**Kick-off: desktop cartesian robot for dispensing, soldering and screwdriving**

Small electronics assemblers still do these jobs by hand, and quality varies with the operator. They want a three-axis robot that stands on a bench. We plan 800 a year, as a middle-priced product.

**Work**
- Strokes: 400 mm sideways, 400 mm fore and aft, 150 mm vertical.
- Tool up to 7 kg; work with fixture up to 15 kg.
- Top speed 900 mm/s horizontally and 400 mm/s vertically. Heavy loads may run slower. A light 400 mm move takes at most 0.8 s.
- Each axis returns to a taught point within 0.01 mm.
- A 7 kg tool sinks by at most 0.2 mm over the sideways stroke.
- At least 250 mm between work surface and raised tool mount.
- Tools and fixtures fasten with M4 screws.

**Place**
- Bench space 650 wide, 750 deep and 900 high, all motion included, mating plugs not.
- At most 50 kg, for two people to lift.
- Long work overhangs on the right: that side stays clear from the work surface up to the raised tool.
- 0 to 40 °C. Adhesive drips and screws get dropped; neither may reach the guides. No loose cable of ours above the work.
- Horizontal guides and cables last 10 million double strokes.

**Power, control, safety**
- 100 to 240 V mains, rated 200 W.
- 16 inputs and 16 outputs on a 37-pin D-sub; teaching pendant on a 15-pin D-sub; RS-232, Ethernet and USB.
- Emergency stop and guard contact. No single fault may defeat them, and the tool must not drop when power fails.

**Means**
We have a general machine shop, sheet-metal work with welding and coating, and an assembly hall. Foundries, forges, extruders, moulders, gear cutters, board houses and motion-component dealers supply firms like ours.

---

**What 0.8 seconds asks of the axes**

At 3.4 m/s² an axis reaches 900 mm/s in 0.26 s and 119 mm. A 400 mm move then takes 2 × 0.265 + 162/900 = 0.71 s. I use that acceleration for full loads too. The work axis moves 15 kg plus about 1.3 kg of its own: 16.3 × 3.4 = 55 N, and 64 N with friction. The sideways axis moves about 12.6 kg of head and tool: 43 N, and 49 N with friction. The vertical axis lifts 8 kg: 8 × (9.81 + 3.4) = 106 N, and 121 N with friction.

**Move the work, and leave the right side open**

The work could stand still under a travelling bridge. Column, beam, head and tool weigh about 22 kg: 75 N, or 83 N with friction, and a tall column would rock on its guides. So a table carries the work fore and aft (X), a head runs along a fixed beam (Y), and a slide in the head carries the tool (Z).

A second column would stiffen the beam but block overhanging work. One column therefore stands at the rear left, and the beam is free at its right end.

**Holding up a one-armed beam**

With the head at the far right, its middle is 426 mm from the column's axis. Head, tool and beam give about 67 N m at the column's foot, and about 90 N m while accelerating.

The column is a 90 × 93 mm hollow aluminium extrusion, 330 mm tall. Four M8 tie rods run through it from the beam's floor to nuts under the deck, at about 5 kN each. Aluminium grows more than steel: 330 × 11e-6 × 20 = 0.07 mm for 20 K, worth about 1.6 kN a rod. At 0 °C about 3.4 kN remains: 4 × 3,400/2,300 = 5.9 MPa on the column's foot. The rods' place behind its axis takes off up to 3 MPa and the 90 N m take off 90,000 × 45/2.7e6 = 1.5 MPa, so the foot stays closed.

The base matters more. A welded steel box with a 6 mm deck and 4 mm walls weighs about 23 kg before ribs and would take the machine past 50 kg. A sand casting in A356 is estimated at 14.4 kg, with 8 mm walls, a 10 mm deck and 6 mm ribs. Two ribs, 58 mm deep, box in the column's seat, because there the deck must resist tilting.

**Belts across, a screw down**

On X and Y a 20-tooth pulley of 3 mm pitch gives 60 mm a turn, so 900 mm/s is 15 turns a second. A screw of 20 mm lead would need 2,700 rpm, where a stepper on 24 V has little torque left. The motor's 0.85 N m running on a 9.55 mm radius gives 89 N, against 64 and 49 N.

On Z the same belt drive would need 121 × 0.00955 = 1.16 N m, too much. A 12 mm ball screw of 20 mm lead gives 2π × 0.6 × 0.9/0.02 = 170 N. It also runs backward under load: 78 N × 0.02/2π × 0.9 = 0.22 N m. The motor has a 0.8 N m power-off brake, 3.6 times that. A tension spring takes part of the slide's weight.

All three motors are five-phase steppers without encoders. Servos would notice a lost step, but cost more than this product should carry. Slotted optical switches set the home positions.

**Guides and stops**

X and Y each have two size 15 rails, 60 mm apart, with two blocks on each. Stroke, block spacing and block length add up to 502 mm; 516 mm rails leave 7 mm at each end. With 15 kg at the table's corner, 114 mm and 85 mm from the saddle's middle, a block carries 147 × (114 + 85)/60/2 + 147/4 = 281 N, and under 400 N with acceleration. With a rating near 4.6 kN it lasts (4,600/400)³ × 50 = 76,000 km, far beyond the 8,000 km of the required strokes. Y's blocks carry less: 124 N of head and tool, at most 86 mm ahead of the rails' seat with the tool at the bracket's face, gives 124 × 86/60/2 = 89 N a block, and 31 N sideways.

Rubber buffers stand 1 mm beyond X and Y travel. The loaded table brings ½ × 16.3 × 0.9² = 6.6 J; I estimate under 6 mm of squeeze, still to be tested. The slide runs on one rail and ends on urethane bumpers.

**No slot that faces upward**

A bellows would collect glue. Instead a fixed steel cover, 143 mm wide, lies over the X unit. The saddle reaches under both its edges and rises outside them, and the table bridges it with 1.5 mm of air. Over the cover's screw heads the table is relieved further, leaving 0.6 mm. Y's guides face forward behind a fixed strip, and the carriage's legs pass above and below it.

**How 800 a year shapes the pieces**

The volume repays a casting pattern and extrusion dies, but no large moulds or die casting. Column, beam, saddle and strip are extrusions and need little milling. The beam's section includes the rail seats, the motor box and a cable trough. Table, carriage and the head's back frame and slide are milled from 6061. Console, tray, covers and guards are laser-cut sheet, and the head's cover is welded from four aluminium sheets. Only the console's small cheeks are moulded. The casting's walls have 3° of draft, and its fixture threads are blind, so drips stay out.

Bought parts include rails, ball screw, belts, pulleys, motors, bearings, supply, switches and connectors.

**Cables and the stop circuit**

Most of the electronics lie on a tray in the base. The Y motor sits in the beam, so its cable never flexes. Only the head's trunk moves: two flat cables rolling on edge at 25 mm radius in the beam's trough. A chain above the beam would hang over the work.

Stop button and guard contact each have two contacts, in two loops. Each loop holds its own force-guided relay, and both relays sit in series in the motor supply. They drop out at least 0.4 s after a loop opens; the axes need 0.27 s to stop.

**Assembly and service**

X is built on the base; beam and head are built on the bench. Column and beam are pinned and drawn down by the rods, then the head is screwed to the carriage. The tray comes up from below with the supply and control boards on it. The console hooks on two shoulder screws, and its leads let it lie 100 mm ahead while they are plugged. Jack screws reach both long belts from outside: X behind the console, Y through the beam's right cap. The X idler is locked from below with the tray off, Y's through a plugged hole in the beam's back.

**Check against the brief**

- Strokes: met, 400 × 400 × 150 mm. With a tool at the bracket's middle, however, the left 18 mm of the field lies ahead of the column, and work there hits it when the table runs back. An adapter plate in the box sets the tool 19 mm to the right, and the field then clears the column by 0.5 mm; the model does not have this plate yet, and its offset has still to be worked out with room for a fixture's rim. At the bracket's face the field also lies 66 mm behind the table's middle; a tool standing forward reduces that.
- Loads: met by calculation, 64 of 89 N, 49 of 89 N and 121 of 170 N.
- Speeds and 0.8 s: 0.71 s calculated, without the one-sided ending; its time and the torque at top speed to be tested.
- Return within 0.01 mm: to be tested, and at risk. A motor tooth is 1.2 mm of travel, so 9 N of friction against 120 N holding gives 9/120 × 1.2/2π = 0.014 mm of lag, and the belt's stretch adds to it. Approaching from one side should cancel most of it, so the controller ends every move that way, within the 0.09 s that a light 400 mm move has to spare. The robot's release waits for the test of this.
- Sinking: missed until the base is shown to be stiff enough. The base gives an estimated 0.09 mm; the column gives 124 × 330 × 426²/(69,000 × 2.7e6) = 0.04 mm, as the head's weight travels with the tool's; the beam adds a few hundredths. If the base's estimate counts only the tool's 69 N, it grows to 0.09 × 124/69 = 0.16 mm and the total passes 0.2 mm. Before release the base has to be worked out again for 124 N, also with the tool 19 mm further out on its adapter plate, and stiffened until the total keeps within 0.2 mm. The model still has the base without that stiffening.
- Height under the tool mount: met, 295 mm.
- M4 fastening: met, on table and bracket.
- Space: met, 578 wide, 661 deep with the table against its rear buffer, 807 high.
- Mass: met, 42 kg.
- Right side: met; nothing stands between table and beam.
- Temperature: column joint met by calculation; the whole machine to be tested.
- Drips and screws: X has no upward slot; to be tested. The guides' only seals are their wipers.
- Loose cables: met; the moving trunk runs inside the beam and the head.
- 10 million strokes: guides met by calculation; the rolling cable to be tested.
- Mains: 100 to 240 V met. The supply can deliver 24 × 8.8 = 211 W before losses, so the 200 W rating must be measured in duty; if the robot draws more, the drivers' current has to come down and the load sums be redone.
- Connections: every connector is there; inputs, outputs and data links to be tested.
- Stop and power failure: two channels and a brake are provided; fault tests to follow. X and Y have no brake and can be pushed by hand.
- Cost: not costed; whether it suits a middle-priced product has to be worked out before release.

design.py (build123d, millimetres) builds the pieces and their assembly, and ends with product, the parts list, where each made piece names the folder of its shop programs. Its other words: bodies: what moves as one, the first standing still; joins: how the copies of a body hold; joints: a tree, each at 0 in the pose drawn; stops: copies that meet at the end of a range; couples: gears, screws, belts and cables; springs: their two ends; cables: drawn only; order: each copy with the way it comes from, and how far; show: about six seconds of the product at work; carries: the load of its use; yearly: how many are made in a year; spec: the ratings, loads, sizes and flows of such a product; drives: what moves each axis; tools: tool points with their payload; unit: two parts of one bought reducer or screw. Part 1 of 4:

FILE: design.py
"""Three-axis desktop dispensing robot, 400 x 400 x 150 mm: table on X, head on Y, tool on Z."""

import functools
import math

from build123d import *


# ---------------------------------------------------------------- threads and holes
PITCH = {3: 0.5, 4: 0.7, 5: 0.8, 8: 1.25}
CLEARANCE = {3: 3.4, 4: 4.5, 5: 5.5, 8: 9}
COUNTERBORE = {3: 6.2, 4: 8}
CLINCH_HOLE = {3: 4.2}
WIDE_HOLE = 3.8  # for an M3 screw whose place depends on a bend or a weld
LEAD_IN, PRESS, REAMING = 0.4, 0.02, 0.15
DIAMOND_PLAY, DIAMOND_LAND, DIAMOND_FLANK = 0.03, 1.2, 30  # of each pair of locating pins, one is round and one has a diamond head

# ---------------------------------------------------------------- travels
X_TRAVEL, Y_TRAVEL, Z_TRAVEL = 400, 400, 150
OVERRUN = 1  # from each end of a travel to its buffer or bumper

# ---------------------------------------------------------------- base casting
BASE_W, BASE_D, RIM_Z, DECK_Z = 578, 580, 20, 128
DRAFT, BASE_CORNER, BASE_EDGE = 3, 10, 5
BASE_WALL, DECK_T = 8, 10
CEILING_Z = DECK_Z - DECK_T
RIB_T, RIB_Z, CAST_FILLET = 6, 95, 5
LONG_RIBS, MIDDLE_RIBS, SIDE_RIBS = (-50, 122), (-140, -20, 100), (-110, 22)
CROSS_RIB_Y, BOX_RIB_X, DEEP_RIB_Z = 138, -170, 60  # two deep ribs box in the column's seat
FRONT_OPENING, REAR_OPENING, OPENING_Z, OPENING_R = 500, 320, 100, 8
BOSS_D, BOSS_DRAFT, BOSS_FILLET = 16, 1.5, 3
FEET = [(x, y) for x in (-272, 272) for y in (-225, 268)]
FOOT_D, FOOT_WEB = 26, 8.5
PLATE_SCREWS = [(x, y) for x in (-275, 275) for y in (-276, 22)]
DECK_HOLES = [(x, -68 + 60 * k) for x in (180, 260) for k in range(5)] + [(x, -68 + 60 * k) for x in (-180, -260) for k in range(3)]
DECK_THREAD, DECK_BOSS_D, DECK_BOSS_H = 8, 13, 5  # these threads are blind, so that nothing drips into the base
RATING_AT, RATING_W, RATING_D, RATING_T = (238, 248), 66, 48, 0.5

# ---------------------------------------------------------------- belt drive, the same on X and Y
# Drive frame: x from the motor to the idler, z out of the rails' seat, origin midway along the travel.
RAIL_W, RAIL_H, RAIL_PITCH, RAIL_L, RAIL_GAUGE = 15, 10, 40, 516, 60  # miniature ball guide, size 15
RAIL_HOLES, RAIL_WEB, SHOULDER = 13, 5.5, 1
BLOCK_L, BLOCK_W, BLOCK_H, BLOCK_SPAN = 42, 32, 16, 60
BLOCK_HOLES = [(x, y) for x in (-10, 10) for y in (-12.5, 12.5)]
BLOCKS = [(x, y) for x in (-BLOCK_SPAN / 2, BLOCK_SPAN / 2) for y in (-RAIL_GAUGE / 2, RAIL_GAUGE / 2)]
CARRIAGE_SCREWS = [(x + u, y + v) for x, y in BLOCKS for u, v in BLOCK_HOLES]
RAIL_SCREWS = [((k - RAIL_HOLES // 2) * RAIL_PITCH, y) for y in (-RAIL_GAUGE / 2, RAIL_GAUGE / 2) for k in range(RAIL_HOLES)]
CHANNEL_Z, CHANNEL_W, BACK_Z = -2, 32, -7.5
CARRIAGE_TOP, RELIEF_Z, RELIEF_W, HEAD_SINK = 24, 18, 27, 3.5
DATUM_Y, DATUM_W, DATUM_H = (BLOCK_W - RAIL_GAUGE) / 2, 3, 1  # a rib on each carriage squares it to one rail's blocks
MOTOR_X, IDLER_X = -234, 246
MOTOR_W, MOTOR_L, BRAKE_L, MOTOR_FLANGE, MOTOR_PILOT, SHAFT_D, SHAFT_L = 60, 56, 39, 7, 36, 8, 21
MOTOR_HOLES = [(x, y) for x in (-25, 25) for y in (-25, 25)]
MOTOR_PLUG = (0, -MOTOR_W / 2 - 6, -25)
TEETH, BELT_PITCH, BELT_W, BELT_T = 20, 3, 10, 1
PULLEY_R, FLANGE_D, HUB_D, HUB_L, PULLEY_L, PULLEY_GAP = 9.17, 22, 16, 5, 18, 4
BELT_RISE = 6.5  # from the hub's face to the belt's edge
BELT_Z = BACK_Z + PULLEY_GAP + BELT_RISE
IDLER_Z, IDLER_L, RACE_Z, RACE_L, RACE_D, RACE_BORE = 1.5, 13, 2, 12, 7.6, 5
AXLE_D, AXLE_NECK, AXLE_FLANGE, AXLE_FLANGE_T, AXLE_L, AXLE_THREAD = RACE_BORE - 0.01, 7.2, 16, 2.5, 18, 8
SPIGOT_SEAT, SPIGOT_PLAY, SPIGOT_L = 7, 0.05, 8
E_GROOVE_D, E_GROOVE_W, E_CLIP_T = 4, 0.8, 0.7  # for an E-clip DIN 6799
TENSIONER_X, TENSIONER_Y, TENSIONER_T, TAKE_UP = (-14, 22), (-10, 15), 12, 3
TONGUE_L, TONGUE_W, TONGUE_H, TONGUE_R, TONGUE_PLAY = 26, 10, 5, 3.2, 0.2
JACK_Y, JACK_Z, JACK_THREAD = (0, 9), BACK_Z - TENSIONER_T / 2, 15  # the jack screw's line on X and on Y
CLAMP_X, CLAMP_BACK, CLAMP_Z, CLAMP_GROOVES, CAP_T = -3, -3, 4, 8, 3
TOOTH_W, TOOTH_DEPTH, TOOTH_R = 2, 1.2, 0.75  # the clamp's grooves, for S3M teeth
CLAMP_L, LAND_Y, LAND_Z = CLAMP_GROOVES * BELT_PITCH, PULLEY_R + BELT_T - 0.2, BELT_Z + BELT_W + 0.8  # seated on the land, the cap squeezes the belt's back by 0.2
CLAMP_SCREWS = [(x, 3) for x in (-4, 4)]
CAP_SCREWS = [(x, 15) for x in (-9, 9)]
SENSOR_X, SENSOR_BASE, SENSOR_LEAD_X, SENSOR_LEAD_D = 219, 3.5, 6.5, 5
SENSOR_SCREWS = [(-4, y) for y in (-3.5, 3.5)]
FLAG_X, FLAG_L, FLAG_T, FLAG_DROP, FLAG_FOOT = 18, 16, 1, 12.5, 10
FLAG_SCREWS = [(x, 6) for x in (-5, 5)]
BUFFER_W, BUFFER_L, BUFFER_T, BUFFER_R, BUFFER_Z = 40, 12, 8, 1, 20.5

# ---------------------------------------------------------------- X unit
X_CENTRE, X_SEAT_Z = 36, DECK_Z - SHOULDER
COVER_W, COVER_L, COVER_Z, COVER_SIDE, COVER_END, COVER_T, COVER_R = 143, 556, 154, 10, 25, 1.5, 2.3
SHEET_T, SHEET_R = 1.2, 1.2
SUPPORT_W, SUPPORT_T, SUPPORT_Y, SUPPORT_SCREWS, SUPPORT_GRIP, COVER_SCREW = 135, 10, 269, (-50, -28, 28, 50), 13, 63
SUPPORT_H = COVER_Z - COVER_T - DECK_Z
GUARD_Y, GUARD_H, GUARD_FOOT, GUARD_L, GUARD_SCREW_Y, GUARD_SCREWS = 58, 14, 13, 524, 66, (-200, 0, 200)
TABLE_W, TABLE_Z, TABLE_T, TABLE_LIP, TABLE_GAP, TABLE_Y, TABLE_GRID = 170, 163, 6, 10, 148, -27, 40
TABLE_RIB_W, TABLE_RIB = 96, 1.5
TABLE_SCREWS = [(x, y) for x in (-80, 80) for y in (-80, 0)]
TABLE_PINS = {4: (-80, -40), 5: (80, -40)}  # a round dowel and a thicker diamond pin, so that the table goes on one way only
TABLE_DOWELS = [(-60, 0), (60, 0)]
TABLE_THREADS = [(i * TABLE_GRID, j * TABLE_GRID) for i in range(-2, 3) for j in range(-2, 3)
                 if (2 in (abs(i), abs(j)) or j == 1 or (j == -1 and i)) and (i * TABLE_GRID, j * TABLE_GRID) not in [*TABLE_SCREWS, *TABLE_PINS.values()]]
TABLE_SMALL = [(-40, 0), (0, 0), (0, -40)]
TABLE_PORTS, TABLE_SLOT, TABLE_SLOT_L, PORT_D = [(x, y) for x in (-10, 35) for y in (-10, 10)], (-10, -41.5), 9, 8.5
SADDLE_L, SADDLE_AHEAD, SADDLE_LEG, SADDLE_WING, SADDLE_CORNER = 112, 29, (61.5, 68.5), (7, 15), 6
NOTCH_X, NOTCH_W, NOTCH_R = SUPPORT_Y - SUPPORT_T / 2 - BUFFER_L - OVERRUN - X_TRAVEL / 2, 56, 4  # where the buffers meet the saddle
SADDLE_RISE = TABLE_Z - TABLE_LIP - X_SEAT_Z
X_NOW = SADDLE_AHEAD - TABLE_Y  # the saddle's place along its drive

# ---------------------------------------------------------------- column and beam; depths run back from their front face
FRONT_Y, DEPTH = 152, 93
COLUMN_X, COLUMN_W, COLUMN_H, COLUMN_WALL, COLUMN_CORNER = -221, 90, 330, 6, 5
SLOT_PITCH, SLOT_MOUTH, SLOT_W, SLOT_LIP, SLOT_DEPTH = 52, 6, 10, 2.5, 6.5  # T-slots for M5 nuts
RODS = [(x, y) for x in (-27, 27) for y in (42, 78)]
COLUMN_PINS = [(x, 87) for x in (-39, 39)]  # a round dowel and a diamond pin at each end
DUCT_AT, DUCT_L, DUCT_W, BOND_AT = (10, 61), 48, 16, (0, 40)
BEAM_X, BEAM_L, BEAM_H, BEAM_Z = 5.5, 544, 115, DECK_Z + COLUMN_H
BEAM_WALL, BEAM_SILL, BEAM_FLOOR, BEAM_EDGE = 3, 5, 12, 2
LOWER_SLOT, UPPER_SLOT = (18.5, 26), (94, 106)
Y_SEAT, Y_CENTRE_Z, SHELF_Z = 29, 57, 91
TROUGH_WALL, TROUGH_Z = (30, 32.5), 97.5  # keeps the cable loop off the upper rail
ACCESS_D = 12  # in the beam's back, for the key that locks the idler
CAP_SHEET, CAP_R, CAP_WRAP, CAP_SEAM = 1.5, 3, 23, 0.4
CAP_HOLES = [(y, z) for y in (12, 70) for z in (5, 110)]
BLANKS = [(x, 47) for x in (-257, 257)]
STRIP_FACE, STRIP_T, BAND_W, BAND_FLUTES, FLUTE_W, FLUTE_DEPTH = 1.5, 2.5, 23, 8, 1.5, 0.4
END_BLOCK_X, END_BLOCK_T, END_BLOCK_W, END_BLOCK_SCREW, END_BLOCK_GRIP, STRIP_SCREW = 265, 12, 50, 19.3, 12, 9
WINDOW_X, WINDOW_Z, RISER_X, RISER_TOP, RISER_DEPTH = (-267, -170), (20, SHELF_Z - BEAM_WALL), -200, 104, 16
HATCH_X, HATCH_Z = (-270, -152), (3, 112)
HATCH_SCREWS = [(x, z) for x in (-256, -161) for z in (8, 107.5)]
CARRIAGE_Y, LEG_X, LEG_W, LEG_TOP = (-47, 48), 30, 12, 31
CARRIAGE_L = 2 * (END_BLOCK_X - BUFFER_L - OVERRUN) - END_BLOCK_T - Y_TRAVEL
UPPER_LEG, LOWER_LEG, LEG_PIN_X, CABLE_NOTCH = (38, 48), (-38, -32), 15, 22
HEAD_SCREWS = {m: [(x, sum(leg) / 2) for x in (-LEG_X, LEG_X)] for m, leg in ((3, LOWER_LEG), (4, UPPER_LEG))}
HEAD_PINS = [(x, sum(LOWER_LEG) / 2) for x in (-LEG_PIN_X, LEG_PIN_X)]
# The head's trunk is two flat cables, one on the other, that roll on edge in the beam's trough
TRUNK_W, TRUNK_T, TRUNK_X, LOOP_Z = 11, 3, -2, 99
CLIP_L, CLIP_WALL, CLIP_OFFSET = 10, 1, 8.5
CLIP_T = TRUNK_T + 2 * CLIP_WALL
ARM_W, ARM_Y, ARM_Z, ARM_WING, ARM_FOOT, ARM_SCREWS = 12, 42, -5, (15, 29), 18, (23, 32)  # in the Y drive's frame
ARM_CLIP = (sum(ARM_WING) / 2, LOOP_Z - Y_CENTRE_Z)

# ---------------------------------------------------------------- head; x from its middle, y and z as in the robot
HEAD_X = -5.5
Y_NOW = HEAD_X - BEAM_X
HEAD_W, HEAD_FRONT, HEAD_BACK, HEAD_REAR, HEAD_TOP, HEAD_BOTTOM = 116, 97, 150, 215, 805.5, 474
HOOD_T, HOOD_R, HOOD_SEAM_Z, HOOD_NOTCH_Z, SKIRT_Y, SKIRT_Z = 1.5, 15, 765, 577, 108, 469
HOOD_SCREW_Y, HOOD_SCREWS_Z = 145.5, (492, 626, 762)
HOOD_PLAY = 0.3  # on each side, so that the welded hood slides on
BUMPER_D, BUMPER_H = 8, 8  # the lower bumper stands well above the heads of the nut's screws
FRAME_W, FRAME_T, FRAME_Z = HEAD_W - 2 * (HOOD_T + HOOD_PLAY), 10, (470, 756)
FRAME_Y = HEAD_BACK - FRAME_T
Z_SEAT = FRAME_Y + SHOULDER
Z_RAIL_L, Z_RAIL_HOLES, Z_RAIL_Z, Z_BLOCKS = 280, 7, 612, (648, 726)
Z_RAIL_SCREWS = [Z_RAIL_Z + (k - Z_RAIL_HOLES // 2) * RAIL_PITCH for k in range(Z_RAIL_HOLES)]
SLIDE_W, SLIDE_T, SLIDE_Z = 48, 16, (467, FRAME_Z[1] - BUMPER_H - OVERRUN)
SLIDE_FRONT = Z_SEAT - BLOCK_H - SLIDE_T
SLIDE_Y = SLIDE_FRONT + SLIDE_T / 2
SLIDE_SCREWS = [(v, z + u) for z in Z_BLOCKS for u, v in BLOCK_HOLES]
TOP_T, TOP_FRONT, TOP_SCREW_X, TOP_PIN_X = 18, 100, 40, 28
TOP_Z = FRAME_Z[1] + TOP_T
SCREW_AT, SCREW_D, SCREW_LEAD = (41, 119.5), 12, 20  # ball screw
THRUST_D, THRUST_W, RETAINER_T, RETAINER_SCREW = 22, 7, 2, 15
THRUST_PROUD = 0.3  # the retainer clamps the bearings in which the screw hangs; its lower end is free
THRUST_TOP = TOP_Z + THRUST_PROUD
NUT_D, NUT_L, NUT_FLANGE, NUT_FLANGE_T, NUT_FLATS, NUT_PCD = 22, 40, 37, 8, 24, 29
NUT_FLOAT = 0.3  # all round, so that the nut finds the screw's line before it is tightened
NUT_SCREWS = [(NUT_PCD / 2 * math.cos(math.radians(a)), NUT_PCD / 2 * math.sin(math.radians(a))) for a in (60, 120, 240, 300)]
HOLDER_Z, HOLDER_H, HOLDER_ARM, HOLDER_W, HOLDER_SCREWS, HOLDER_PINS = 715, 20, 8, 29, (-5, 5), (-19, 19)
HOLDER_LINE = HOLDER_Z + 14
TAIL_H, TAIL_BORE, TAIL_SCREW, TAIL_BUMPER_Y = 14, 14, 8, 13
TAIL_TOP = HOLDER_Z - NUT_FLANGE_T - Z_TRAVEL - OVERRUN - BUMPER_H
SCREW_END = TAIL_TOP - 6
Z_BELT_CENTRES, Z_BELT_ANGLE, Z_PULLEY_Z = 66, 19, TOP_Z + 4.5
Z_MOTOR_AT = (SCREW_AT[0] - Z_BELT_CENTRES * math.sin(math.radians(Z_BELT_ANGLE)), SCREW_AT[1] + Z_BELT_CENTRES * math.cos(math.radians(Z_BELT_ANGLE)))
MOUNT_T, MOUNT_SCREWS, MOUNT_TAKE_UP = 4, [(-15, 137), (16, 137)], 3
Z_FLAG_AT, Z_SENSOR_Z, Z_SENSOR_SINK = (-26, 687), 686, 5
POST_REACH, POST_NECK, SPRING_Z, SPRING_D, SPRING_WIRE = 21, 4, (634, 745), 16, 1.1
SPRING_X, SPRING_Y = -SLIDE_W / 2 - POST_REACH, FRAME_Y - POST_REACH
SPRING_L = SPRING_Z[1] - SPRING_Z[0] - POST_NECK
CABLE_GROOVE_W, CABLE_GROOVE_Z, CABLE_GROOVE_DEPTH, HEAD_CLIP_Z = TRUNK_W + 2, (552, 600), 4, 614
JUNCTION_AT, JUNCTION_SIZE, JUNCTION_HOLES, JUNCTION_LIFT = (-32, 653), (44, 60), [(-17, -25), (17, 25)], 5
BRACKET_W, BRACKET_Y, BRACKET_H, BRACKET_SCREW, BRACKET_PIN = 90, (95, 127), 9, 17, 7
TOOL_THREADS, TOOL_DOWELS, TOOL_UPRIGHT = (-26, -19.5, 19.5, 26), (-35, 35), (-36, 36)

# ---------------------------------------------------------------- console
CONSOLE_W, CONSOLE_Y, CONSOLE_Z, CREASE_Z, SLOPE, CONSOLE_HEM_Z, CONSOLE_RETURN = 530, -341, 13, 91, 31, 101, 48
LEAN, RISE = math.tan(math.radians(DRAFT)), math.tan(math.radians(SLOPE))
APEX_Z = (CREASE_Z + RISE * (-BASE_D / 2 - CONSOLE_Y - RIM_Z * LEAN)) / (1 - RISE * LEAN)
HOOKS_X, HOOK_Z, HOOK_LIFT = (-100, 100), 108, 3.3  # the console's top flange drops behind the heads of two shoulder screws
HOOK_D, HOOK_L, HOOK_HEAD, HOOK_HEAD_H, HOOK_THREAD, HOOK_PLAY = 4, 1.6, 7, 1.8, 4.5, 0.3  # DIN 923 M3
EAR_Y, EAR_Z, EAR_SCREW, EAR_TIP = -288, (20.5, 33), (280.5, 27), 285
CHEEK_W, CHEEK_WALL, CHEEK_R, CHEEK_DRAFT, CHEEK_SCREW, CHEEK_BOSS = 11.5, 2.2, 7, 1, (-306, 22), (-318, 88)
STOP_AT, START_AT, LEGEND_T = (-226, 30), (226, 33), 0.8  # across, and up the slope
OVERLAY_AT, OVERLAY_SIZE, OVERLAY_R, OVERLAY_T, OVERLAY_GAP = (179, 32.5), (58, 55), 3, 0.25, 0.25
DISPLAY_AT, DISPLAY_SIZE = (6, 11.5), (23, 10)  # from the overlay's middle
KEYS, KEY_D, LAMPS, LAMP_D = [(13, -5.5), (13, -18)], 9, [(-1, -5.5), (-1, -18)], 3
PANEL_SIZE, PANEL_HOLES, PANEL_STANDOFF = (60, 50), [(x, y) for x in (-24, 24) for y in (-20, 13)], 8
PENDANT_AT, SERIAL_AT, USB_X, LAN_X = (204, 67), (204, 25), -31, -7
DSUB = {9: (16.9, 25, 30.8), 15: (25.2, 33.3, 39.2), 37: (55.4, 63.5, 69.4)}  # inside of the male shell, screw centres, flange: D-sub sizes E, A and C
# IEC 60807-3: width over that inside, height and corner radius
D_SHAPES = {"cut-out": (3.6, 11.4, 3.4), "male": (0.9, 9.3, 3), "male mouth": (0, 8.3, 2.6), "female": (-0.6, 7.9, 2.5), "female mouth": (-1.6, 6.9, 2)}
PORT_Y = CONSOLE_Y + 1.5  # the USB and LAN sockets end just behind the sheet

# ---------------------------------------------------------------- control tray
TRAY_T, TRAY_INSET, TRAY_TONGUE = 2, 3, (-128, 88, -333)
TRAY_Z = RIM_Z - TRAY_T
BOARD_T, BOARD_HOLE, HIGH_STANDOFF, LOW_STANDOFF = 1.6, 3.2, 25, 10
MAIN_AT, MAIN_SIZE = (-20, -266), (200, 140)
MAIN_HOLES = [(x, y) for x in (-94, 94) for y in (-60, 64)] + [(-28, -60), (31, -60), (3, 46)]
MAIN_PLUGS = {"X": (-3, 62), "Y": (-37, 62), "Z": (-71, 62), "io": (23, 62), "fan": (37, 62), "lock": (51, 62), "power": (76, 62), "stop": (-84, -40), "start": (88, 44), "panel": (84, -8), "pendant": (84, -28), "serial": (84, -46)}
# The drivers lie behind the base's front opening, their motor plugs forward: a hand reaches them once the console is off.
DRIVERS, DRIVER_SIZE = {"X": (150, -235), "Y": (-190, -150), "Z": (-190, -235)}, (110, 76)
DRIVER_HOLES = [(x, y) for x in (-50, 50) for y in (-33, 33)]
DRIVER_PLUGS = {"control": (-25, -31), "motor": (0, 31), "sensor": (36, 31), "brake": (23, 31)}
IO_AT, IO_SIZE, IO_HOLES, IO_PLUG = (-18, 232.5), (120, 96), [(x, y) for x in (-54, 54) for y in (-42, 30)], (-30, -42)
JUNCTION_PLUGS = {"trunk": (0, -13), "signals": (6, -23), "motor": (0, -1), "sensor": (-8, 22), "brake": (11, 11)}
PANEL_PLUG = (-25, -3)
SUPPLY_AT, SUPPLY_SIZE, SUPPLY_HOLES = (160, 0), (115, 215, 30), [(x, y) for x in (-25, 25) for y in (-75, 75)]
SUPPLY_TERMINALS = {"plus": -32, "minus": -13, "earth": 13, "neutral": 23, "live": 33}
EARTH_AT, STUD_L, LUG_T, WASHER_T, EARTH_NUT_H = (120, 190), 15, 0.8, 0.5, 3.2
TRAY_VENTS, VENT_W, VENT_L = [(x + u, y) for x, y in DRIVERS.values() for u in range(-40, 41, 10)], 4, 45
REAR_Y, REAR_FOOT, REAR_SCREWS, REAR_SCREW_Y = 283, 16, (-130, 0, 130), 273
REAR_TABS, REAR_TAB_W, REAR_TAB_Z, REAR_TAB_TOP = (-110, 110), 14, 106, 111
FAN_AT, FAN_W, FAN_T, FAN_HOLES = (-112, 62), 60, 15, [(x, z) for x in (-25, 25) for z in (-25, 25)]
INLET_AT, INLET_BODY, INLET_SCREW, SWITCH_AT, LOCK_AT = (100, 68), (28, 31), 19, (138, 50), (60, 40)
IO_SOCKET_Z = TRAY_Z + HIGH_STANDOFF + BOARD_T + 6.3

# ---------------------------------------------------------------- frames
UP, DOWN, LEFT, RIGHT, FORE, AFT = (0, 0, 1), (0, 0, -1), (-1, 0, 0), (1, 0, 0), (0, -1, 0), (0, 1, 0)
ON_TOP, BELOW = (Align.CENTER, Align.CENTER, Align.MIN), (Align.CENTER, Align.CENTER, Align.MAX)


def at(x, y, z, way=UP):
    """A place whose z axis points the given way."""
    return Plane((x, y, z), x_dir=AFT if abs(way[0]) == 1 else RIGHT, z_dir=way).location


def front_y(z):
    """The base's drafted front face."""
    return -BASE_D / 2 + (z - RIM_Z) * LEAN


X_DRIVE = Plane((X_CENTRE, 0, X_SEAT_Z), x_dir=FORE, z_dir=UP).location
Y_IN_BEAM = at(0, Y_SEAT, Y_CENTRE_Z, FORE)
BEAM, COLUMN, HEAD = Pos(BEAM_X, FRONT_Y, BEAM_Z), Pos(COLUMN_X, FRONT_Y, DECK_Z), Pos(HEAD_X, 0, 0)
Y_DRIVE = BEAM * Y_IN_BEAM
COLUMN_IN_BEAM = Pos(COLUMN_X - BEAM_X, 0, 0)
ON_SLOPE = Pos(0, CONSOLE_Y, CREASE_Z) * Rot(SLOPE, 0, 0)
ON_OVERLAY = ON_SLOPE * Pos(*OVERLAY_AT)
BASE_FRONT = (0, -math.cos(math.radians(DRAFT)), math.sin(math.radians(DRAFT)))
HOOKS = [at(x, front_y(HOOK_Z), HOOK_Z, BASE_FRONT) for x in HOOKS_X]
Z_SENSOR = Plane((Z_FLAG_AT[0], FRAME_Y + Z_SENSOR_SINK, Z_SENSOR_Z), x_dir=UP, z_dir=FORE).location
Z_FLAG = Plane((Z_FLAG_AT[0], Z_SEAT - BLOCK_H, Z_FLAG_AT[1]), x_dir=DOWN, z_dir=FORE).location
JUNCTION = at(JUNCTION_AT[0], HEAD_BACK + JUNCTION_LIFT, JUNCTION_AT[1], AFT) * Rot(0, 0, 180)
HEAD_MOUNT_Z = BEAM_Z + Y_CENTRE_Z
FLIP = Rot(180, 0, 0)


# ---------------------------------------------------------------- features; holes go down from the current Locations
def hole(d, depth):
    Cylinder(d / 2, depth, align=BELOW, mode=Mode.SUBTRACT)


def lead_in(d, size=LEAD_IN):
    Cone(d / 2, d / 2 + size, size, align=BELOW, mode=Mode.SUBTRACT)


def tapped(m, depth):
    """A blind thread with its tap drill running on."""
    hole(m, depth)
    hole(m - PITCH[m], depth + 4 * PITCH[m])


def counterbored(m, sink, depth):
    hole(COUNTERBORE[m], sink)
    hole(CLEARANCE[m], depth)


def dowelled(d, depth, blind=True, tight=0):
    """A reamed hole for a dowel: H7, or undersize where the dowel is pressed in."""
    hole(d - tight, depth)
    lead_in(d - tight, 0.3)
    if blind:
        hole(d - REAMING, depth + 1)


def block(x, y, z, mode=Mode.ADD):
    """A box between the given limits."""
    with Locations((min(x), min(y), min(z))):
        Box(abs(x[1] - x[0]), abs(y[1] - y[0]), abs(z[1] - z[0]), align=Align.MIN, mode=mode)


def across(width):
    return -width / 2, width / 2


def outline(corners, plane=Plane.XY):
    """A sketch through corners (u, v) or (u, v, radius)."""
    area = sum(a[0] * b[1] - b[0] * a[1] for a, b in zip(corners, corners[1:] + corners[:1]))
    with BuildSketch(plane) as sketch:
        Polygon(*[c[:2] for c in (corners if area > 0 else corners[::-1])], align=None)
        for u, v, radius in (c for c in corners if len(c) == 3):
            fillet(sketch.vertices().sort_by_distance((u, v, 0))[0], radius)
    return sketch.sketch


def beside(path, t):
    """The line that runs t to the left of a path."""
    ways = [(Vector(*b[:2]) - Vector(*a[:2])).normalized() for a, b in zip(path, path[1:])]
    lefts = [Vector(-w.Y, w.X) for w in ways]
    mitres = [lefts[0], *((a + b) / (1 + a.dot(b)) for a, b in zip(lefts, lefts[1:])), lefts[-1]]
    return [(p[0] + t * m.X, p[1] + t * m.Y) for p, m in zip(path, mitres)]


def folded(path, t, radii, plane):
    """The section of a sheet whose outer face follows a path of left turns, with these inside radii."""
    inner = beside(path, t)
    outside = [path[0], *((*p, r + t) for p, r in zip(path[1:], radii)), path[-1]]
    inside = [inner[0], *((*p, r) for p, r in zip(inner[1:], radii)), inner[-1]]
    return outline(outside + inside[::-1], plane)


def drafted_block(x, y, z, corner, edge=0, draft=DRAFT):
    """A block that narrows upward, with round corners and, if given, a round top edge."""
    with BuildPart() as part:
        extrude(outline([(x[0], y[0]), (x[1], y[0]), (x[1], y[1]), (x[0], y[1])], Plane.XY.offset(z[0])), z[1] - z[0], taper=draft)
        fillet(part.edges().filter_by(lambda e: abs((e % 0.5).Z) > 0.9), corner)
        if edge:
            fillet(part.faces().sort_by(Axis.Z)[-1].edges(), edge)
    return part.part


def opening(width, plane, gap=0, below=0):
    """The outline of a notch in the base's wall."""
    half, top = width / 2 - gap, OPENING_Z - gap
    return outline([(-half - below * LEAN, RIM_Z - below), (half + below * LEAN, RIM_Z - below),
                    (half - (top - RIM_Z) * LEAN, top, OPENING_R), ((top - RIM_Z) * LEAN - half, top, OPENING_R)], plane)


def d_shape(pins, kind, plane):
    """The D of a D-sub shell or of its cut-out; its sides lean by 10 degrees."""
    (grow, height, r), lean = D_SHAPES[kind], math.radians(10)
    w, h, back = (DSUB[pins][0] + grow) / 2 - r + r / math.tan(math.pi / 4 - lean / 2), height / 2, height * math.tan(lean)
    return outline([(-w, h, r), (back - w, -h, r), (w - back, -h, r), (w, h, r)], plane)


# ================================================================ base
X_SEATS = [(MOTOR_X, 0, MOTOR_W + 6, MOTOR_W + 6), (IDLER_X + 2, sum(TENSIONER_Y) / 2, 56, 33)]
SEAT_R, ROD_SEAT, PAD_Z = 11, 12, X_SEAT_Z + BACK_Z
REAR_FLAT_Y, REAR_FLAT_TOP, REAR_FLAT_L, FLAT_CUTTER = REAR_Y - SHEET_T, REAR_TAB_TOP + 1, REAR_TAB_W + 2, 20
EAR_FLAT_X, EAR_FLAT_TOP = 262, 38
JACK_FLAT_Y, JACK_FLAT_L, JACK_FLAT_TOP = -282, 12, 118  # behind the console
X_JACK = X_DRIVE * at(-JACK_FLAT_Y, JACK_Y[0], JACK_Z, RIGHT)


def base_outside(stock=0):
    grow = 2 * stock * LEAN
    return drafted_block(across(BASE_W + grow), across(BASE_D + grow), (RIM_Z - stock, DECK_Z), BASE_CORNER, BASE_EDGE)


def under_deck_seats():
    """Milled flats for the X motor, its tensioner and the tie rods' nuts."""
    with BuildSketch(Plane.XY.offset(PAD_Z)) as seats:
        for x, y, length, width in X_SEATS:
            with Locations((X_CENTRE + y, -x)):
                RectangleRounded(width, length, SEAT_R)
        (left, front), (right, back) = min(RODS), max(RODS)
        with Locations((COLUMN_X, FRONT_Y + (front + back) / 2)):
            RectangleRounded(right - left + 2 * ROD_SEAT, back - front + 2 * ROD_SEAT, SEAT_R)
    return seats.sketch


def is_crease(edge, faces):
    one, other = (face.normal_at(edge @ 0.5) for face in faces if any(edge.is_same(e) for e in face.edges()))
    return one.dot(other) < 0.9


@functools.cache
def deck_boss():
    """Under a fixture thread; its root is z = 0."""
    r = DECK_BOSS_D / 2
    with BuildPart() as boss:
        turned([(0, -1), (r + BOSS_FILLET, -1), (r + BOSS_FILLET, 0), (r, 0, BOSS_FILLET), (r - 1, DECK_BOSS_H, 2), (0, DECK_BOSS_H)])
    return boss.part


def base_room(stock=0):
    """The hollow under the deck: fourteen bays between the ribs, less the bosses."""
    half_w, half_d, low = BASE_W / 2 - BASE_WALL, BASE_D / 2 - BASE_WALL, RIM_Z - stock - 1

    def bays(half, z, deep=(), shallow=()):
        """The spans at height z between two walls and the ribs that stand at these places."""
        wall, ribs = half - (z - RIM_Z) * LEAN, [(p, RIB_T + 2 * (z - DEEP_RIB_Z) * LEAN) for p in deep] + [(p, RIB_T) for p in shallow]
        sides = sorted([-wall, wall, *(p + side for p, t in ribs for side in across(t))])
        return list(zip(sides[::2], sides[1::2]))

    with BuildPart() as room:
        add(drafted_block(*bays(half_w, low), *bays(half_d, low), (low, DEEP_RIB_Z), CAST_FILLET + 1))
        front, rear = bays(half_d, DEEP_RIB_Z, [CROSS_RIB_Y])
        for x, y in [(*bays(half_w, DEEP_RIB_Z), front), *((x, rear) for x in bays(half_w, DEEP_RIB_Z, [BOX_RIB_X]))]:
            add(drafted_block(x, y, (DEEP_RIB_Z, RIB_Z), CAST_FILLET + 1))
        upper = [(x, y) for x, ribs in zip(bays(half_w, RIB_Z, (), LONG_RIBS), (SIDE_RIBS, MIDDLE_RIBS, SIDE_RIBS)) for y in bays(half_d, RIB_Z, [CROSS_RIB_Y], ribs)[:-1]]
        upper += [(x, bays(half_d, RIB_Z, [CROSS_RIB_Y])[-1]) for x in bays(half_w, RIB_Z, [BOX_RIB_X], LONG_RIBS)]
        for x, y in upper:
            add(drafted_block(x, y, (RIB_Z, CEILING_Z), CAST_FILLET + 1, CAST_FILLET))
        with Locations(*[at(x, y, CEILING_Z, DOWN) for x, y in DECK_HOLES]):
            add(deck_boss(), mode=Mode.SUBTRACT)
        r = BOSS_D / 2 + (DECK_Z - RIM_Z) * math.tan(math.radians(BOSS_DRAFT))
        to_wall = lambda v: (v - r - 3 * BOSS_D * (v < -250), v + r + 3 * BOSS_D * (v > 250))
        for x, y in FEET + PLATE_SCREWS:
            add(FLIP * drafted_block(to_wall(x), to_wall(-y), (-DECK_Z, -low), BOSS_D / 2 - 1, draft=BOSS_DRAFT), mode=Mode.SUBTRACT)
        fillet(room.edges().filter_by(lambda e: e.bounding_box().size.Z > RIB_Z - RIM_Z + CAST_FILLET and is_crease(e, room.faces())), BOSS_FILLET)
        for width, y in ((FRONT_OPENING, -BASE_D / 2 - 2), (REAR_OPENING, BASE_D / 2 - 2 * BASE_WALL)):
            extrude(opening(width, Plane.XZ.offset(-y), below=stock + 1), 2 * BASE_WALL + 2, dir=AFT)
    return room.part


def tensioner_slot(frame):
    with BuildSketch(Plane(frame * Pos(IDLER_X, 0, BACK_Z))) as slot:
        RectangleRounded(TONGUE_L + 2 * TAKE_UP, TONGUE_W + TONGUE_PLAY, TONGUE_R + TONGUE_PLAY)
    return slot.sketch


def duct(frame):
    """The cables' way into the column and out of it."""
    with BuildSketch(Plane(frame * Pos(*DUCT_AT))) as slot:
        SlotOverall(DUCT_L, DUCT_W)
    return slot.sketch


def drive_holes(frame, surface, beyond=0):
    """What the X and Y drives need in their web, whose face stands this far above the rails' seat."""
    deep = surface - BACK_Z + beyond
    with Locations(frame * Pos(0, 0, surface)):
        with Locations(*RAIL_SCREWS, *[(SENSOR_X + x, y) for x, y in SENSOR_SCREWS]):
            hole(3, deep)
        with Locations(*[(MOTOR_X + x, y) for x, y in MOTOR_HOLES]):
            hole(4, deep)
        with Locations((MOTOR_X, 0)):
            hole(MOTOR_PILOT, deep)
        with Locations((SENSOR_X + SENSOR_LEAD_X, 0)):
            hole(SENSOR_LEAD_D + 0.5, deep)
    with Locations(frame * Pos(MOTOR_X, 0, BACK_Z) * FLIP):
        lead_in(MOTOR_PILOT)
    extrude(tensioner_slot(frame), surface - BACK_Z, mode=Mode.SUBTRACT)


GROOVE_L, GROOVE_R, CHANNEL_L = RAIL_L + 12, 5.5, 2 * (SUPPORT_Y - SUPPORT_T / 2)
X_DECK_THREADS = {3: [(x, side * GUARD_SCREW_Y) for side in (-1, 1) for x in GUARD_SCREWS],
                  4: [(end * SUPPORT_Y, y) for end in (-1, 1) for y in SUPPORT_SCREWS]}


def rail_grooves():
    """The rails' seats, each with its shoulder on the inner side."""
    with BuildSketch(Plane(X_DRIVE)) as grooves:
        with Locations(*[(0, side * (RAIL_GAUGE + 1) / 2) for side in (-1, 1)]):
            RectangleRounded(GROOVE_L, RAIL_W + 1, GROOVE_R)
    return grooves.sketch


def belt_channel():
    with BuildSketch(Plane(X_DRIVE).offset(CHANNEL_Z)) as channel:
        RectangleRounded(CHANNEL_L, CHANNEL_W, GROOVE_R)
    return channel.sketch


@functools.cache
def make_base():
    with BuildPart() as base:
        add(base_outside())
        add(base_room(), mode=Mode.SUBTRACT)
        extrude(under_deck_seats(), -CAST_FILLET - 2, mode=Mode.SUBTRACT)
        extrude(rail_grooves(), SHOULDER, mode=Mode.SUBTRACT)
        extrude(belt_channel(), SHOULDER - CHANNEL_Z, mode=Mode.SUBTRACT)
        drive_holes(X_DRIVE, SHOULDER, PAD_Z - CEILING_Z)
        with Locations(X_DRIVE * Pos(0, 0, SHOULDER)):
            for m, places in X_DECK_THREADS.items():
                with Locations(*places):
                    hole(m, DECK_T)
        with Locations(*[(x, y, DECK_Z) for x, y in DECK_HOLES]):
            tapped(4, DECK_THREAD)
        # column seat
        with Locations(COLUMN):
            with Locations(*RODS):
                hole(CLEARANCE[8], DECK_Z - PAD_Z)
            with Locations(BOND_AT):
                hole(4, DECK_Z - PAD_Z)
            with Locations(*COLUMN_PINS):
                dowelled(4, DECK_T, blind=False)
        extrude(duct(COLUMN), -DECK_T, mode=Mode.SUBTRACT)
        # feet and tray
        with Locations(*[at(x, y, RIM_Z, DOWN) for x, y in FEET]):
            tapped(5, 12)
        with Locations(*[at(x, y, RIM_Z, DOWN) for x, y in PLATE_SCREWS]):
            tapped(4, 10)
        # flats for the console's ears, the rear panel's tabs and the X tension screw
        with BuildSketch(Plane.XY.offset(RIM_Z)):
            with Locations(*[(side * (EAR_FLAT_X + 20), EAR_Y - FLAT_CUTTER / 2) for side in (-1, 1)]):
                SlotCenterToCenter(40, FLAT_CUTTER)
        extrude(amount=EAR_FLAT_TOP - RIM_Z, mode=Mode.SUBTRACT)
        with BuildSketch(Plane.XY.offset(OPENING_Z)):
            with Locations(*[(x, REAR_FLAT_Y + FLAT_CUTTER / 2) for x in REAR_TABS]):
                SlotCenterToCenter(REAR_FLAT_L, FLAT_CUTTER)
        extrude(amount=REAR_FLAT_TOP - OPENING_Z, mode=Mode.SUBTRACT)
        with BuildSketch(Plane.XY.offset(OPENING_Z)):
            with Locations((X_CENTRE, JACK_FLAT_Y - FLAT_CUTTER / 2)):
                SlotCenterToCenter(JACK_FLAT_L, FLAT_CUTTER)
        extrude(amount=JACK_FLAT_TOP - OPENING_Z, mode=Mode.SUBTRACT)
        with Locations(X_JACK):
            hole(CLEARANCE[4], BASE_WALL)
        with Locations(*[at(x, REAR_FLAT_Y, REAR_TAB_Z, AFT) for x in REAR_TABS]):
            hole(3, BASE_WALL)
        with Locations(*[at(side * EAR_SCREW[0], EAR_Y, EAR_SCREW[1], FORE) for side in (-1, 1)]):
            tapped(3, 8)
        with Locations(*HOOKS):
            hole(3, BASE_WALL + 2)
    return base.part


def make_rating_plate():
    with BuildPart() as plate:
        with BuildSketch():
            RectangleRounded(RATING_W, RATING_D, 2)
        extrude(amount=RATING_T)
    return plate.part


# ================================================================ pieces of the belt drives
def make_tensioner():
    """Slides behind the web with its greased tongue in the slot. A level jack screw draws it, and the idler's screw locks it from behind."""
    with BuildPart() as part:
        block(TENSIONER_X, TENSIONER_Y, (-TENSIONER_T, 0))
        with BuildSketch():
            RectangleRounded(TONGUE_L, TONGUE_W, TONGUE_R)
        extrude(amount=TONGUE_H)
        chamfer(part.faces().sort_by(Axis.Z)[-1].edges(), LEAD_IN)
        with Locations((0, 0, TONGUE_H)):
            hole(SPIGOT_SEAT, SPIGOT_L)
            hole(CLEARANCE[4], TENSIONER_T + TONGUE_H)
        with Locations(*[at(TENSIONER_X[1], y, -TENSIONER_T / 2, RIGHT) for y in JACK_Y]):
            tapped(4, JACK_THREAD)
    return part.part


AXLE_SHOULDER = RACE_Z - CHANNEL_Z
AXLE_GROOVE = AXLE_SHOULDER + RACE_L


def make_idler_axle():
    """Its flange stands on the web, z = 0, and its spigot in the tensioner."""
    spigot, flange, neck, r, root = (SPIGOT_SEAT - SPIGOT_PLAY) / 2, AXLE_FLANGE / 2, AXLE_NECK / 2, AXLE_D / 2, E_GROOVE_D / 2
    with BuildPart() as part:
        turned([(0, -SPIGOT_L), (spigot - LEAD_IN, -SPIGOT_L), (spigot, LEAD_IN - SPIGOT_L), (spigot, 0), (flange, 0), (flange, AXLE_FLANGE_T), (neck, AXLE_FLANGE_T), (neck, AXLE_SHOULDER), (r, AXLE_SHOULDER),
                (r, AXLE_GROOVE), (root, AXLE_GROOVE), (root, AXLE_GROOVE + E_GROOVE_W), (r, AXLE_GROOVE + E_GROOVE_W), (r, AXLE_L - LEAD_IN), (r - LEAD_IN, AXLE_L), (0, AXLE_L)])
        with Locations(at(0, 0, -SPIGOT_L, DOWN)):
            tapped(4, AXLE_THREAD)
    return part.part


def make_buffer():
    """Glued on with its face y = 0."""
    with BuildPart() as part:
        with BuildSketch():
            with Locations((0, -BUFFER_L / 2)):
                RectangleRounded(BUFFER_W, BUFFER_L, BUFFER_R)
        extrude(amount=BUFFER_T)
    return part.part


def make_belt_clamp():
    """The toothed block, in the drive's frame. With its cap it forms a fork that goes over the belt's edge; every tooth on its face lies in a groove."""
    with BuildPart() as part:
        block(across(CLAMP_L), (CLAMP_BACK, LAND_Y), (CLAMP_Z, RELIEF_Z))
        block(across(CLAMP_L), (PULLEY_R, LAND_Y), (CLAMP_Z, LAND_Z), Mode.SUBTRACT)
        with BuildSketch(Plane.XZ.offset(-PULLEY_R)):
            with Locations((0, CLAMP_Z)), GridLocations(BELT_PITCH, 0, CLAMP_GROOVES, 1):
                RectangleRounded(TOOTH_W, 2 * (LAND_Z - CLAMP_Z), TOOTH_R)
        extrude(amount=TOOTH_DEPTH, mode=Mode.SUBTRACT)
        with Locations(*[at(x, LAND_Y, z, AFT) for x, z in CAP_SCREWS]):
            hole(CLEARANCE[3], LAND_Y - CLAMP_BACK)
        with Locations(*[(x, y, RELIEF_Z) for x, y in CLAMP_SCREWS]):
            tapped(3, 7)
    return part.part


def make_clamp_cap():
    low, high = CLAMP_Z, RELIEF_Z - 0.3
    with BuildPart() as part:
        with BuildSketch():
            with Locations((0, (low + high) / 2)):
                RectangleRounded(CLAMP_L, high - low, 1)
            with Locations(*CAP_SCREWS):
                Circle(3 / 2, mode=Mode.SUBTRACT)
        extrude(amount=CAP_T)
    return part.part


def make_flag():
    side = -FLAG_T / 2
    with BuildPart() as part:
        extrude(folded([(side + FLAG_FOOT, 0), (side, 0), (side, -FLAG_DROP)], FLAG_T, [FLAG_T], Plane.YZ), FLAG_L / 2, both=True)
        with Locations(*FLAG_SCREWS):
            hole(CLEARANCE[3], FLAG_T)
    return part.part


def carriage_holes():
    """For four guide blocks, the belt clamp and the flag."""
    with Locations((0, 0, CARRIAGE_TOP)):
        with Locations(*CARRIAGE_SCREWS, *[(CLAMP_X + x, y) for x, y in CLAMP_SCREWS]):
            counterbored(3, HEAD_SINK, CARRIAGE_TOP - BLOCK_H)
        with Locations(*[(FLAG_X + x, y) for x, y in FLAG_SCREWS]):
            hole(3, CARRIAGE_TOP - RELIEF_Z)


# ================================================================ X unit
def on_saddle(x, y):
    """A place on the table, in the saddle's frame."""
    return -y - SADDLE_AHEAD, x


def saddle_section(stock=0):
    """The extrusion: it dips under the cover's edges and rises outside them."""
    (leg_in, leg_out), (low, high), out, post = SADDLE_LEG, SADDLE_WING, TABLE_W / 2, TABLE_GAP / 2
    half = [(leg_in, BLOCK_H - stock), (leg_in, low, 1), (out, low, SADDLE_CORNER), (out, SADDLE_RISE + stock),
            (post, SADDLE_RISE + stock), (post, high, 1), (leg_out, high, 1), (leg_out, CARRIAGE_TOP, 1)]
    rib = [] if stock else [(DATUM_Y, BLOCK_H), (DATUM_Y, BLOCK_H - DATUM_H)]
    relief = [(DATUM_Y + DATUM_W, BLOCK_H - DATUM_H), (DATUM_Y + DATUM_W, RELIEF_Z, 0.8), (RELIEF_W / 2, RELIEF_Z, 0.8), (RELIEF_W / 2, BLOCK_H - stock)]
    return outline(half + [(-c[0], *c[1:]) for c in half[::-1]] + rib + relief, Plane.YZ)


def make_saddle():
    with BuildPart() as part:
        extrude(saddle_section(), SADDLE_L / 2, both=True)
        with BuildSketch():
            with Locations(*[(end * (NOTCH_X + BUFFER_L), 0) for end in (-1, 1)]):
                RectangleRounded(2 * BUFFER_L, NOTCH_W, NOTCH_R)
        extrude(amount=CARRIAGE_TOP, mode=Mode.SUBTRACT)
        carriage_holes()
        with Locations(*[(*on_saddle(*p), SADDLE_RISE) for p in TABLE_SCREWS]):
            tapped(3, 8)
        for d, place in TABLE_PINS.items():
            with Locations((*on_saddle(*place), SADDLE_RISE)):
                dowelled(d, 6, tight=PRESS)
    return part.part


def make_table():
    """Its top is z = 0. It bridges the cover and stands on the saddle with its two lips."""
    with BuildPart() as part:
        block(across(TABLE_W), across(TABLE_W), (-TABLE_LIP, 0))
        block(across(TABLE_GAP), across(TABLE_W), (-TABLE_LIP, -TABLE_T - TABLE_RIB), Mode.SUBTRACT)
        for side in (-1, 1):
            block((side * TABLE_RIB_W / 2, side * TABLE_GAP / 2), across(TABLE_W), (-TABLE_LIP, -TABLE_T), Mode.SUBTRACT)
        with Locations(*TABLE_THREADS):
            hole(4, TABLE_LIP)
        with Locations(*TABLE_SMALL):
            hole(3, TABLE_LIP)
        with Locations(*TABLE_DOWELS):
            dowelled(5, TABLE_LIP, blind=False)
        for d, place in TABLE_PINS.items():
            with Locations(place):
                dowelled(d, TABLE_LIP, blind=False)
        with Locations(*TABLE_SCREWS):
            counterbored(3, 5, TABLE_LIP)
        with BuildSketch():
            with Locations(*TABLE_PORTS):
                Circle(PORT_D / 2)
            with Locations(TABLE_SLOT):
                SlotCenterToCenter(TABLE_SLOT_L, PORT_D, rotation=90)
        extrude(amount=-TABLE_LIP, mode=Mode.SUBTRACT)
    return part.part


def make_x_cover():
    """Its top is z = 0."""
    w, length, corner = COVER_W / 2, COVER_L / 2, COVER_T + COVER_R
    with BuildPart() as part:
        extrude(folded([(w, -COVER_SIDE), (w, 0), (-w, 0), (-w, -COVER_SIDE)], COVER_T, [COVER_R] * 2, Plane.XZ), length - corner, both=True)
        extrude(folded([(length, -COVER_END), (length, 0), (-length, 0), (-length, -COVER_END)], COVER_T, [COVER_R] * 2, Plane.YZ), w - corner, both=True)
        for end in (-1, 1):
            block(across(COVER_W), (end * length, end * (length - COVER_T)), (-COVER_END, -corner))
        with GridLocations(2 * COVER_SCREW, 2 * SUPPORT_Y, 2, 2):
            hole(CLEARANCE[3], COVER_T)
    return part.part


def make_cover_support():
    """Carries one end of the cover, and an X buffer on its -y face."""
    with BuildPart() as part:
        block(across(SUPPORT_W), across(SUPPORT_T), (0, SUPPORT_H))
        with Locations(*[(x, 0, SUPPORT_H) for x in SUPPORT_SCREWS]):
            counterbored(4, SUPPORT_H - SUPPORT_GRIP, SUPPORT_H)
        with Locations(*[(side * COVER_SCREW, 0, SUPPORT_H) for side in (-1, 1)]):
            tapped(3, 7)
    return part.part

def make_guard():
    """The inner wall of the labyrinth under the cover's edge."""
    with BuildPart() as part:
        extrude(folded([(GUARD_Y, GUARD_H), (GUARD_Y, 0), (GUARD_Y + GUARD_FOOT, 0)], SHEET_T, [SHEET_R], Plane.YZ), GUARD_L / 2, both=True)
        with Locations(*[(x, GUARD_SCREW_Y, SHEET_T) for x in GUARD_SCREWS]):
            hole(CLEARANCE[3], SHEET_T)
    return part.part


# ================================================================ column and beam
def column_section():
    """A hollow extrusion with two T-slots in each side and in the back."""
    slots = [Location((side * COLUMN_W / 2, DEPTH / 2 + s), (0, 0, 90 * side)) for side in (-1, 1) for s in across(SLOT_PITCH)]
    slots += [Location((s, DEPTH), (0, 0, 180)) for s in across(SLOT_PITCH)]
    with BuildSketch() as room:
        with Locations((0, DEPTH / 2)):
            Rectangle(COLUMN_W - 2 * COLUMN_WALL, DEPTH - 2 * COLUMN_WALL)
        with Locations(*slots):
            Rectangle(DEPTH - SLOT_PITCH - 2 * COLUMN_WALL + 1, SLOT_DEPTH + 3, align=(Align.CENTER, Align.MIN), mode=Mode.SUBTRACT)
        fillet(room.vertices(), 1.5)
    with BuildSketch() as section:
        with Locations((0, DEPTH / 2)):
            RectangleRounded(COLUMN_W, DEPTH, COLUMN_CORNER)
        add(room.sketch, mode=Mode.SUBTRACT)
        with Locations(*slots):
            Rectangle(SLOT_MOUTH, 2 * SLOT_DEPTH - 2, mode=Mode.SUBTRACT)
            with Locations((0, (SLOT_LIP + SLOT_DEPTH) / 2)):
                RectangleRounded(SLOT_W, SLOT_DEPTH - SLOT_LIP, 0.8, mode=Mode.SUBTRACT)
    return section.sketch


def make_column():
    with BuildPart() as part:
        extrude(column_section(), COLUMN_H)
        with Locations(*[at(x, y, z, way) for x, y in COLUMN_PINS for z, way in ((0, DOWN), (COLUMN_H, UP))]):
            dowelled(4, 7, tight=PRESS)
    return part.part


def beam_section(stock=0):
    """A closed box for the motor, a chamber in front for the guides, and a trough on top for the cable loop."""
    w, web, back, land, seat = BEAM_WALL, Y_SEAT - SHOULDER, Y_SEAT - BACK_Z, (RAIL_GAUGE - RAIL_W) / 2, Y_SEAT - stock
    top, rear, floor, c = BEAM_H - w, DEPTH - w, Y_SEAT - CHANNEL_Z, Y_CENTRE_Z
    (port_y, low_port), (_, high_port), (rear_port, _) = CAP_HOLES[:3]
    toe, brow, (wall, trough), roof = LOWER_SLOT[0] + 0.6, c + land + RAIL_W + 0.5, TROUGH_WALL, SHELF_Z - w
    lands = lambda z: [(web, z), (seat, z)] if stock < SHOULDER else []
    profile = [(0, 0, BEAM_EDGE), (DEPTH, 0, BEAM_EDGE), (DEPTH, BEAM_H, BEAM_EDGE), (0, BEAM_H, BEAM_EDGE), (0, UPPER_SLOT[1]), (w, UPPER_SLOT[1]), (w, top, 1),
               (port_y - 4, top, 1), (port_y - 4, high_port - 3.5, 2), (port_y + 4, high_port - 3.5, 2), (port_y + 4, top, 1),
               (rear_port - 4, top, 1), (rear_port - 4, high_port - 3.5, 2), (rear_port + 4, high_port - 3.5, 2), (rear_port + 4, top, 1),
               (rear, top, 0.5), (rear, SHELF_Z, 0.5), (trough, SHELF_Z, 0.5), (trough, TROUGH_Z, 1), (wall, TROUGH_Z, 1), (wall, brow + 1), *([(Y_SEAT, brow)] if stock else []),
               (seat, brow), *lands(c + land)[::-1], (web, c + CHANNEL_W / 2), (floor, c + CHANNEL_W / 2, 0.5),
               (floor, c - CHANNEL_W / 2, 0.5), (web, c - CHANNEL_W / 2), *lands(c - land), (seat, toe), *([(Y_SEAT, toe)] if stock else []), (Y_SEAT + 1, LOWER_SLOT[0] - 1), (Y_SEAT + 1, BEAM_SILL, 2),
               (port_y + 4, BEAM_SILL, 1), (port_y + 4, low_port + 3.5, 2), (w, low_port + 3.5, 1), (w, LOWER_SLOT[0]), (0, LOWER_SLOT[0])]
    box = [(back, BEAM_FLOOR, 2), (rear, BEAM_FLOOR, 2), (rear, roof, 0.5), (back + 4, roof), (back + 3, roof + 1), (back, roof + 1, 0.4)]  # raised behind the upper rail's threads
    with BuildSketch(Plane.YZ) as section:
        add(outline(profile))
        add(outline(box), mode=Mode.SUBTRACT)
    return section.sketch


END_BLOCK_SCREWS, STRIP_SCREWS = ([(end * END_BLOCK_X, side * y) for end in (1, -1) for side in (-1, 1)] for y in (END_BLOCK_SCREW, STRIP_SCREW))
ACCESS = at(IDLER_X, DEPTH, Y_CENTRE_Z, AFT)
WINDOW_R = 5.5


def motor_window():
    """In the beam's back, with the cable's way up to the trough."""
    (x0, x1), (z0, z1), r = WINDOW_X, WINDOW_Z, WINDOW_R
    return outline([(x0, z0, r), (x1, z0, r), (x1, RISER_TOP, r), (RISER_X, RISER_TOP, r), (RISER_X, z1), (x0, z1, r)], Plane.XZ.offset(-DEPTH))


@functools.cache
def make_beam():
    end = BEAM_L / 2
    with BuildPart() as part:
        extrude(beam_section(), end, both=True)
        # the end caps wrap round the front corners and lie flush
        for side in (-1, 1):
            rebate = [(end + CAP_SHEET - CAP_WRAP, -1), (end + CAP_SHEET - CAP_WRAP, CAP_SHEET), (end, CAP_SHEET, CAP_R), (end, 2 * CAP_R), (end + 1, 2 * CAP_R), (end + 1, -1)]
            extrude(outline([(side * c[0], *c[1:]) for c in rebate]), BEAM_H, mode=Mode.SUBTRACT)
            with Locations(*[at(side * end, y, z, (side, 0, 0)) for y, z in CAP_HOLES]):
                tapped(3, 7)
        drive_holes(Y_IN_BEAM, SHOULDER)
        with Locations(*[Y_IN_BEAM * Pos(x, y, SHOULDER) for x, y in END_BLOCK_SCREWS]):
            hole(4, SHOULDER - BACK_Z)
        with Locations(ACCESS):
            hole(ACCESS_D, BEAM_WALL)
        with Locations(*[(x, y, BEAM_H) for x, y in BLANKS]):
            hole(4, BEAM_WALL)
        # seat on the column
        with Locations(*[COLUMN_IN_BEAM * at(x, y, 0, DOWN) for x, y in RODS]):
            hole(8, BEAM_FLOOR)
        with Locations(*[COLUMN_IN_BEAM * at(x, y, 0, DOWN) for x, y in COLUMN_PINS]):
            dowelled(4, 8)
        extrude(duct(COLUMN_IN_BEAM), BEAM_FLOOR, mode=Mode.SUBTRACT)
        extrude(motor_window(), RISER_DEPTH, mode=Mode.SUBTRACT)
        with Locations(*[at(x, DEPTH, z, AFT) for x, z in HATCH_SCREWS if z > BEAM_FLOOR]):
            hole(3, BEAM_WALL)
        with Locations(*[at(x, DEPTH, z, AFT) for x, z in HATCH_SCREWS if z < BEAM_FLOOR]):
            tapped(3, 5)
        with Locations(at(0, DEPTH, LOOP_Z + CLIP_OFFSET, AFT)):
            hole(CLEARANCE[3], BEAM_WALL)
    return part.part


def beam_cap(side):
    """Closes one end of the beam; the right one carries the jack screw."""
    end, outer = BEAM_L / 2 + CAP_SHEET, BEAM_L / 2 + CAP_SHEET - CAP_WRAP + CAP_SEAM
    with BuildPart() as part:
        path = [(side * outer, 0), (side * end, 0), (side * end, DEPTH)]
        extrude(folded(path[::side], CAP_SHEET, [CAP_R], Plane.XY), BEAM_H)
        with Locations(*[at(side * end, y, z, (side, 0, 0)) for y, z in CAP_HOLES]):
            hole(WIDE_HOLE, CAP_SHEET)
        if side > 0:
            with Locations(at(end, Y_SEAT - JACK_Z, Y_CENTRE_Z + JACK_Y[1], RIGHT)):
                hole(CLEARANCE[4], CAP_SHEET)
    return part.part


def make_right_cap():
    return beam_cap(1)


def make_left_cap():
    return beam_cap(-1)


def strip_section():
    """An extrusion with a fluted band along its middle."""
    low, high = LOWER_SLOT[1], UPPER_SLOT[0]
    with BuildSketch(Plane.YZ) as section:
        with Locations((STRIP_FACE + STRIP_T / 2, (low + high) / 2)):
            RectangleRounded(STRIP_T, high - low, 0.5)
        with Locations((STRIP_FACE, (low + high) / 2)), GridLocations(0, (BAND_W - FLUTE_W) / (BAND_FLUTES - 1), 1, BAND_FLUTES):
            Rectangle(2 * FLUTE_DEPTH, FLUTE_W, mode=Mode.SUBTRACT)
    return section.sketch


STRIP_L = 2 * (END_BLOCK_X + 4)


def make_beam_strip():
    with BuildPart() as part:
        extrude(strip_section(), STRIP_L / 2, both=True)
        with Locations(*[Y_IN_BEAM * Pos(x, y, Y_SEAT - STRIP_FACE) for x, y in STRIP_SCREWS]):
            hole(CLEARANCE[3], STRIP_T)
            lead_in(CLEARANCE[3], (6.8 - CLEARANCE[3]) / 2)
    return part.part


END_BLOCK_TOP = Y_SEAT - STRIP_FACE - STRIP_T


def make_end_block():
    """Bridges the belt's channel; carries one end of the strip, and a Y buffer on its -x face."""
    with BuildPart() as part:
        block(across(END_BLOCK_T), across(END_BLOCK_W), (SHOULDER, END_BLOCK_TOP))
        with Locations(*[(0, side * END_BLOCK_SCREW, END_BLOCK_TOP) for side in (-1, 1)]):
            counterbored(4, END_BLOCK_TOP - SHOULDER - END_BLOCK_GRIP, END_BLOCK_TOP - SHOULDER)
        with Locations(*[(0, side * STRIP_SCREW, END_BLOCK_TOP) for side in (-1, 1)]):
            tapped(3, 7)
    return part.part


def make_hatch():
    """Covers the Y motor's window."""
    (x0, x1), (z0, z1) = HATCH_X, HATCH_Z
    with BuildPart() as part:
        extrude(outline([(x0, z0, 3), (x1, z0, 3), (x1, z1, 3), (x0, z1, 3)]), CAP_SHEET)
        with Locations(*[(x, z, CAP_SHEET) for x, z in HATCH_SCREWS]):
            hole(CLEARANCE[3], CAP_SHEET)
    return part.part
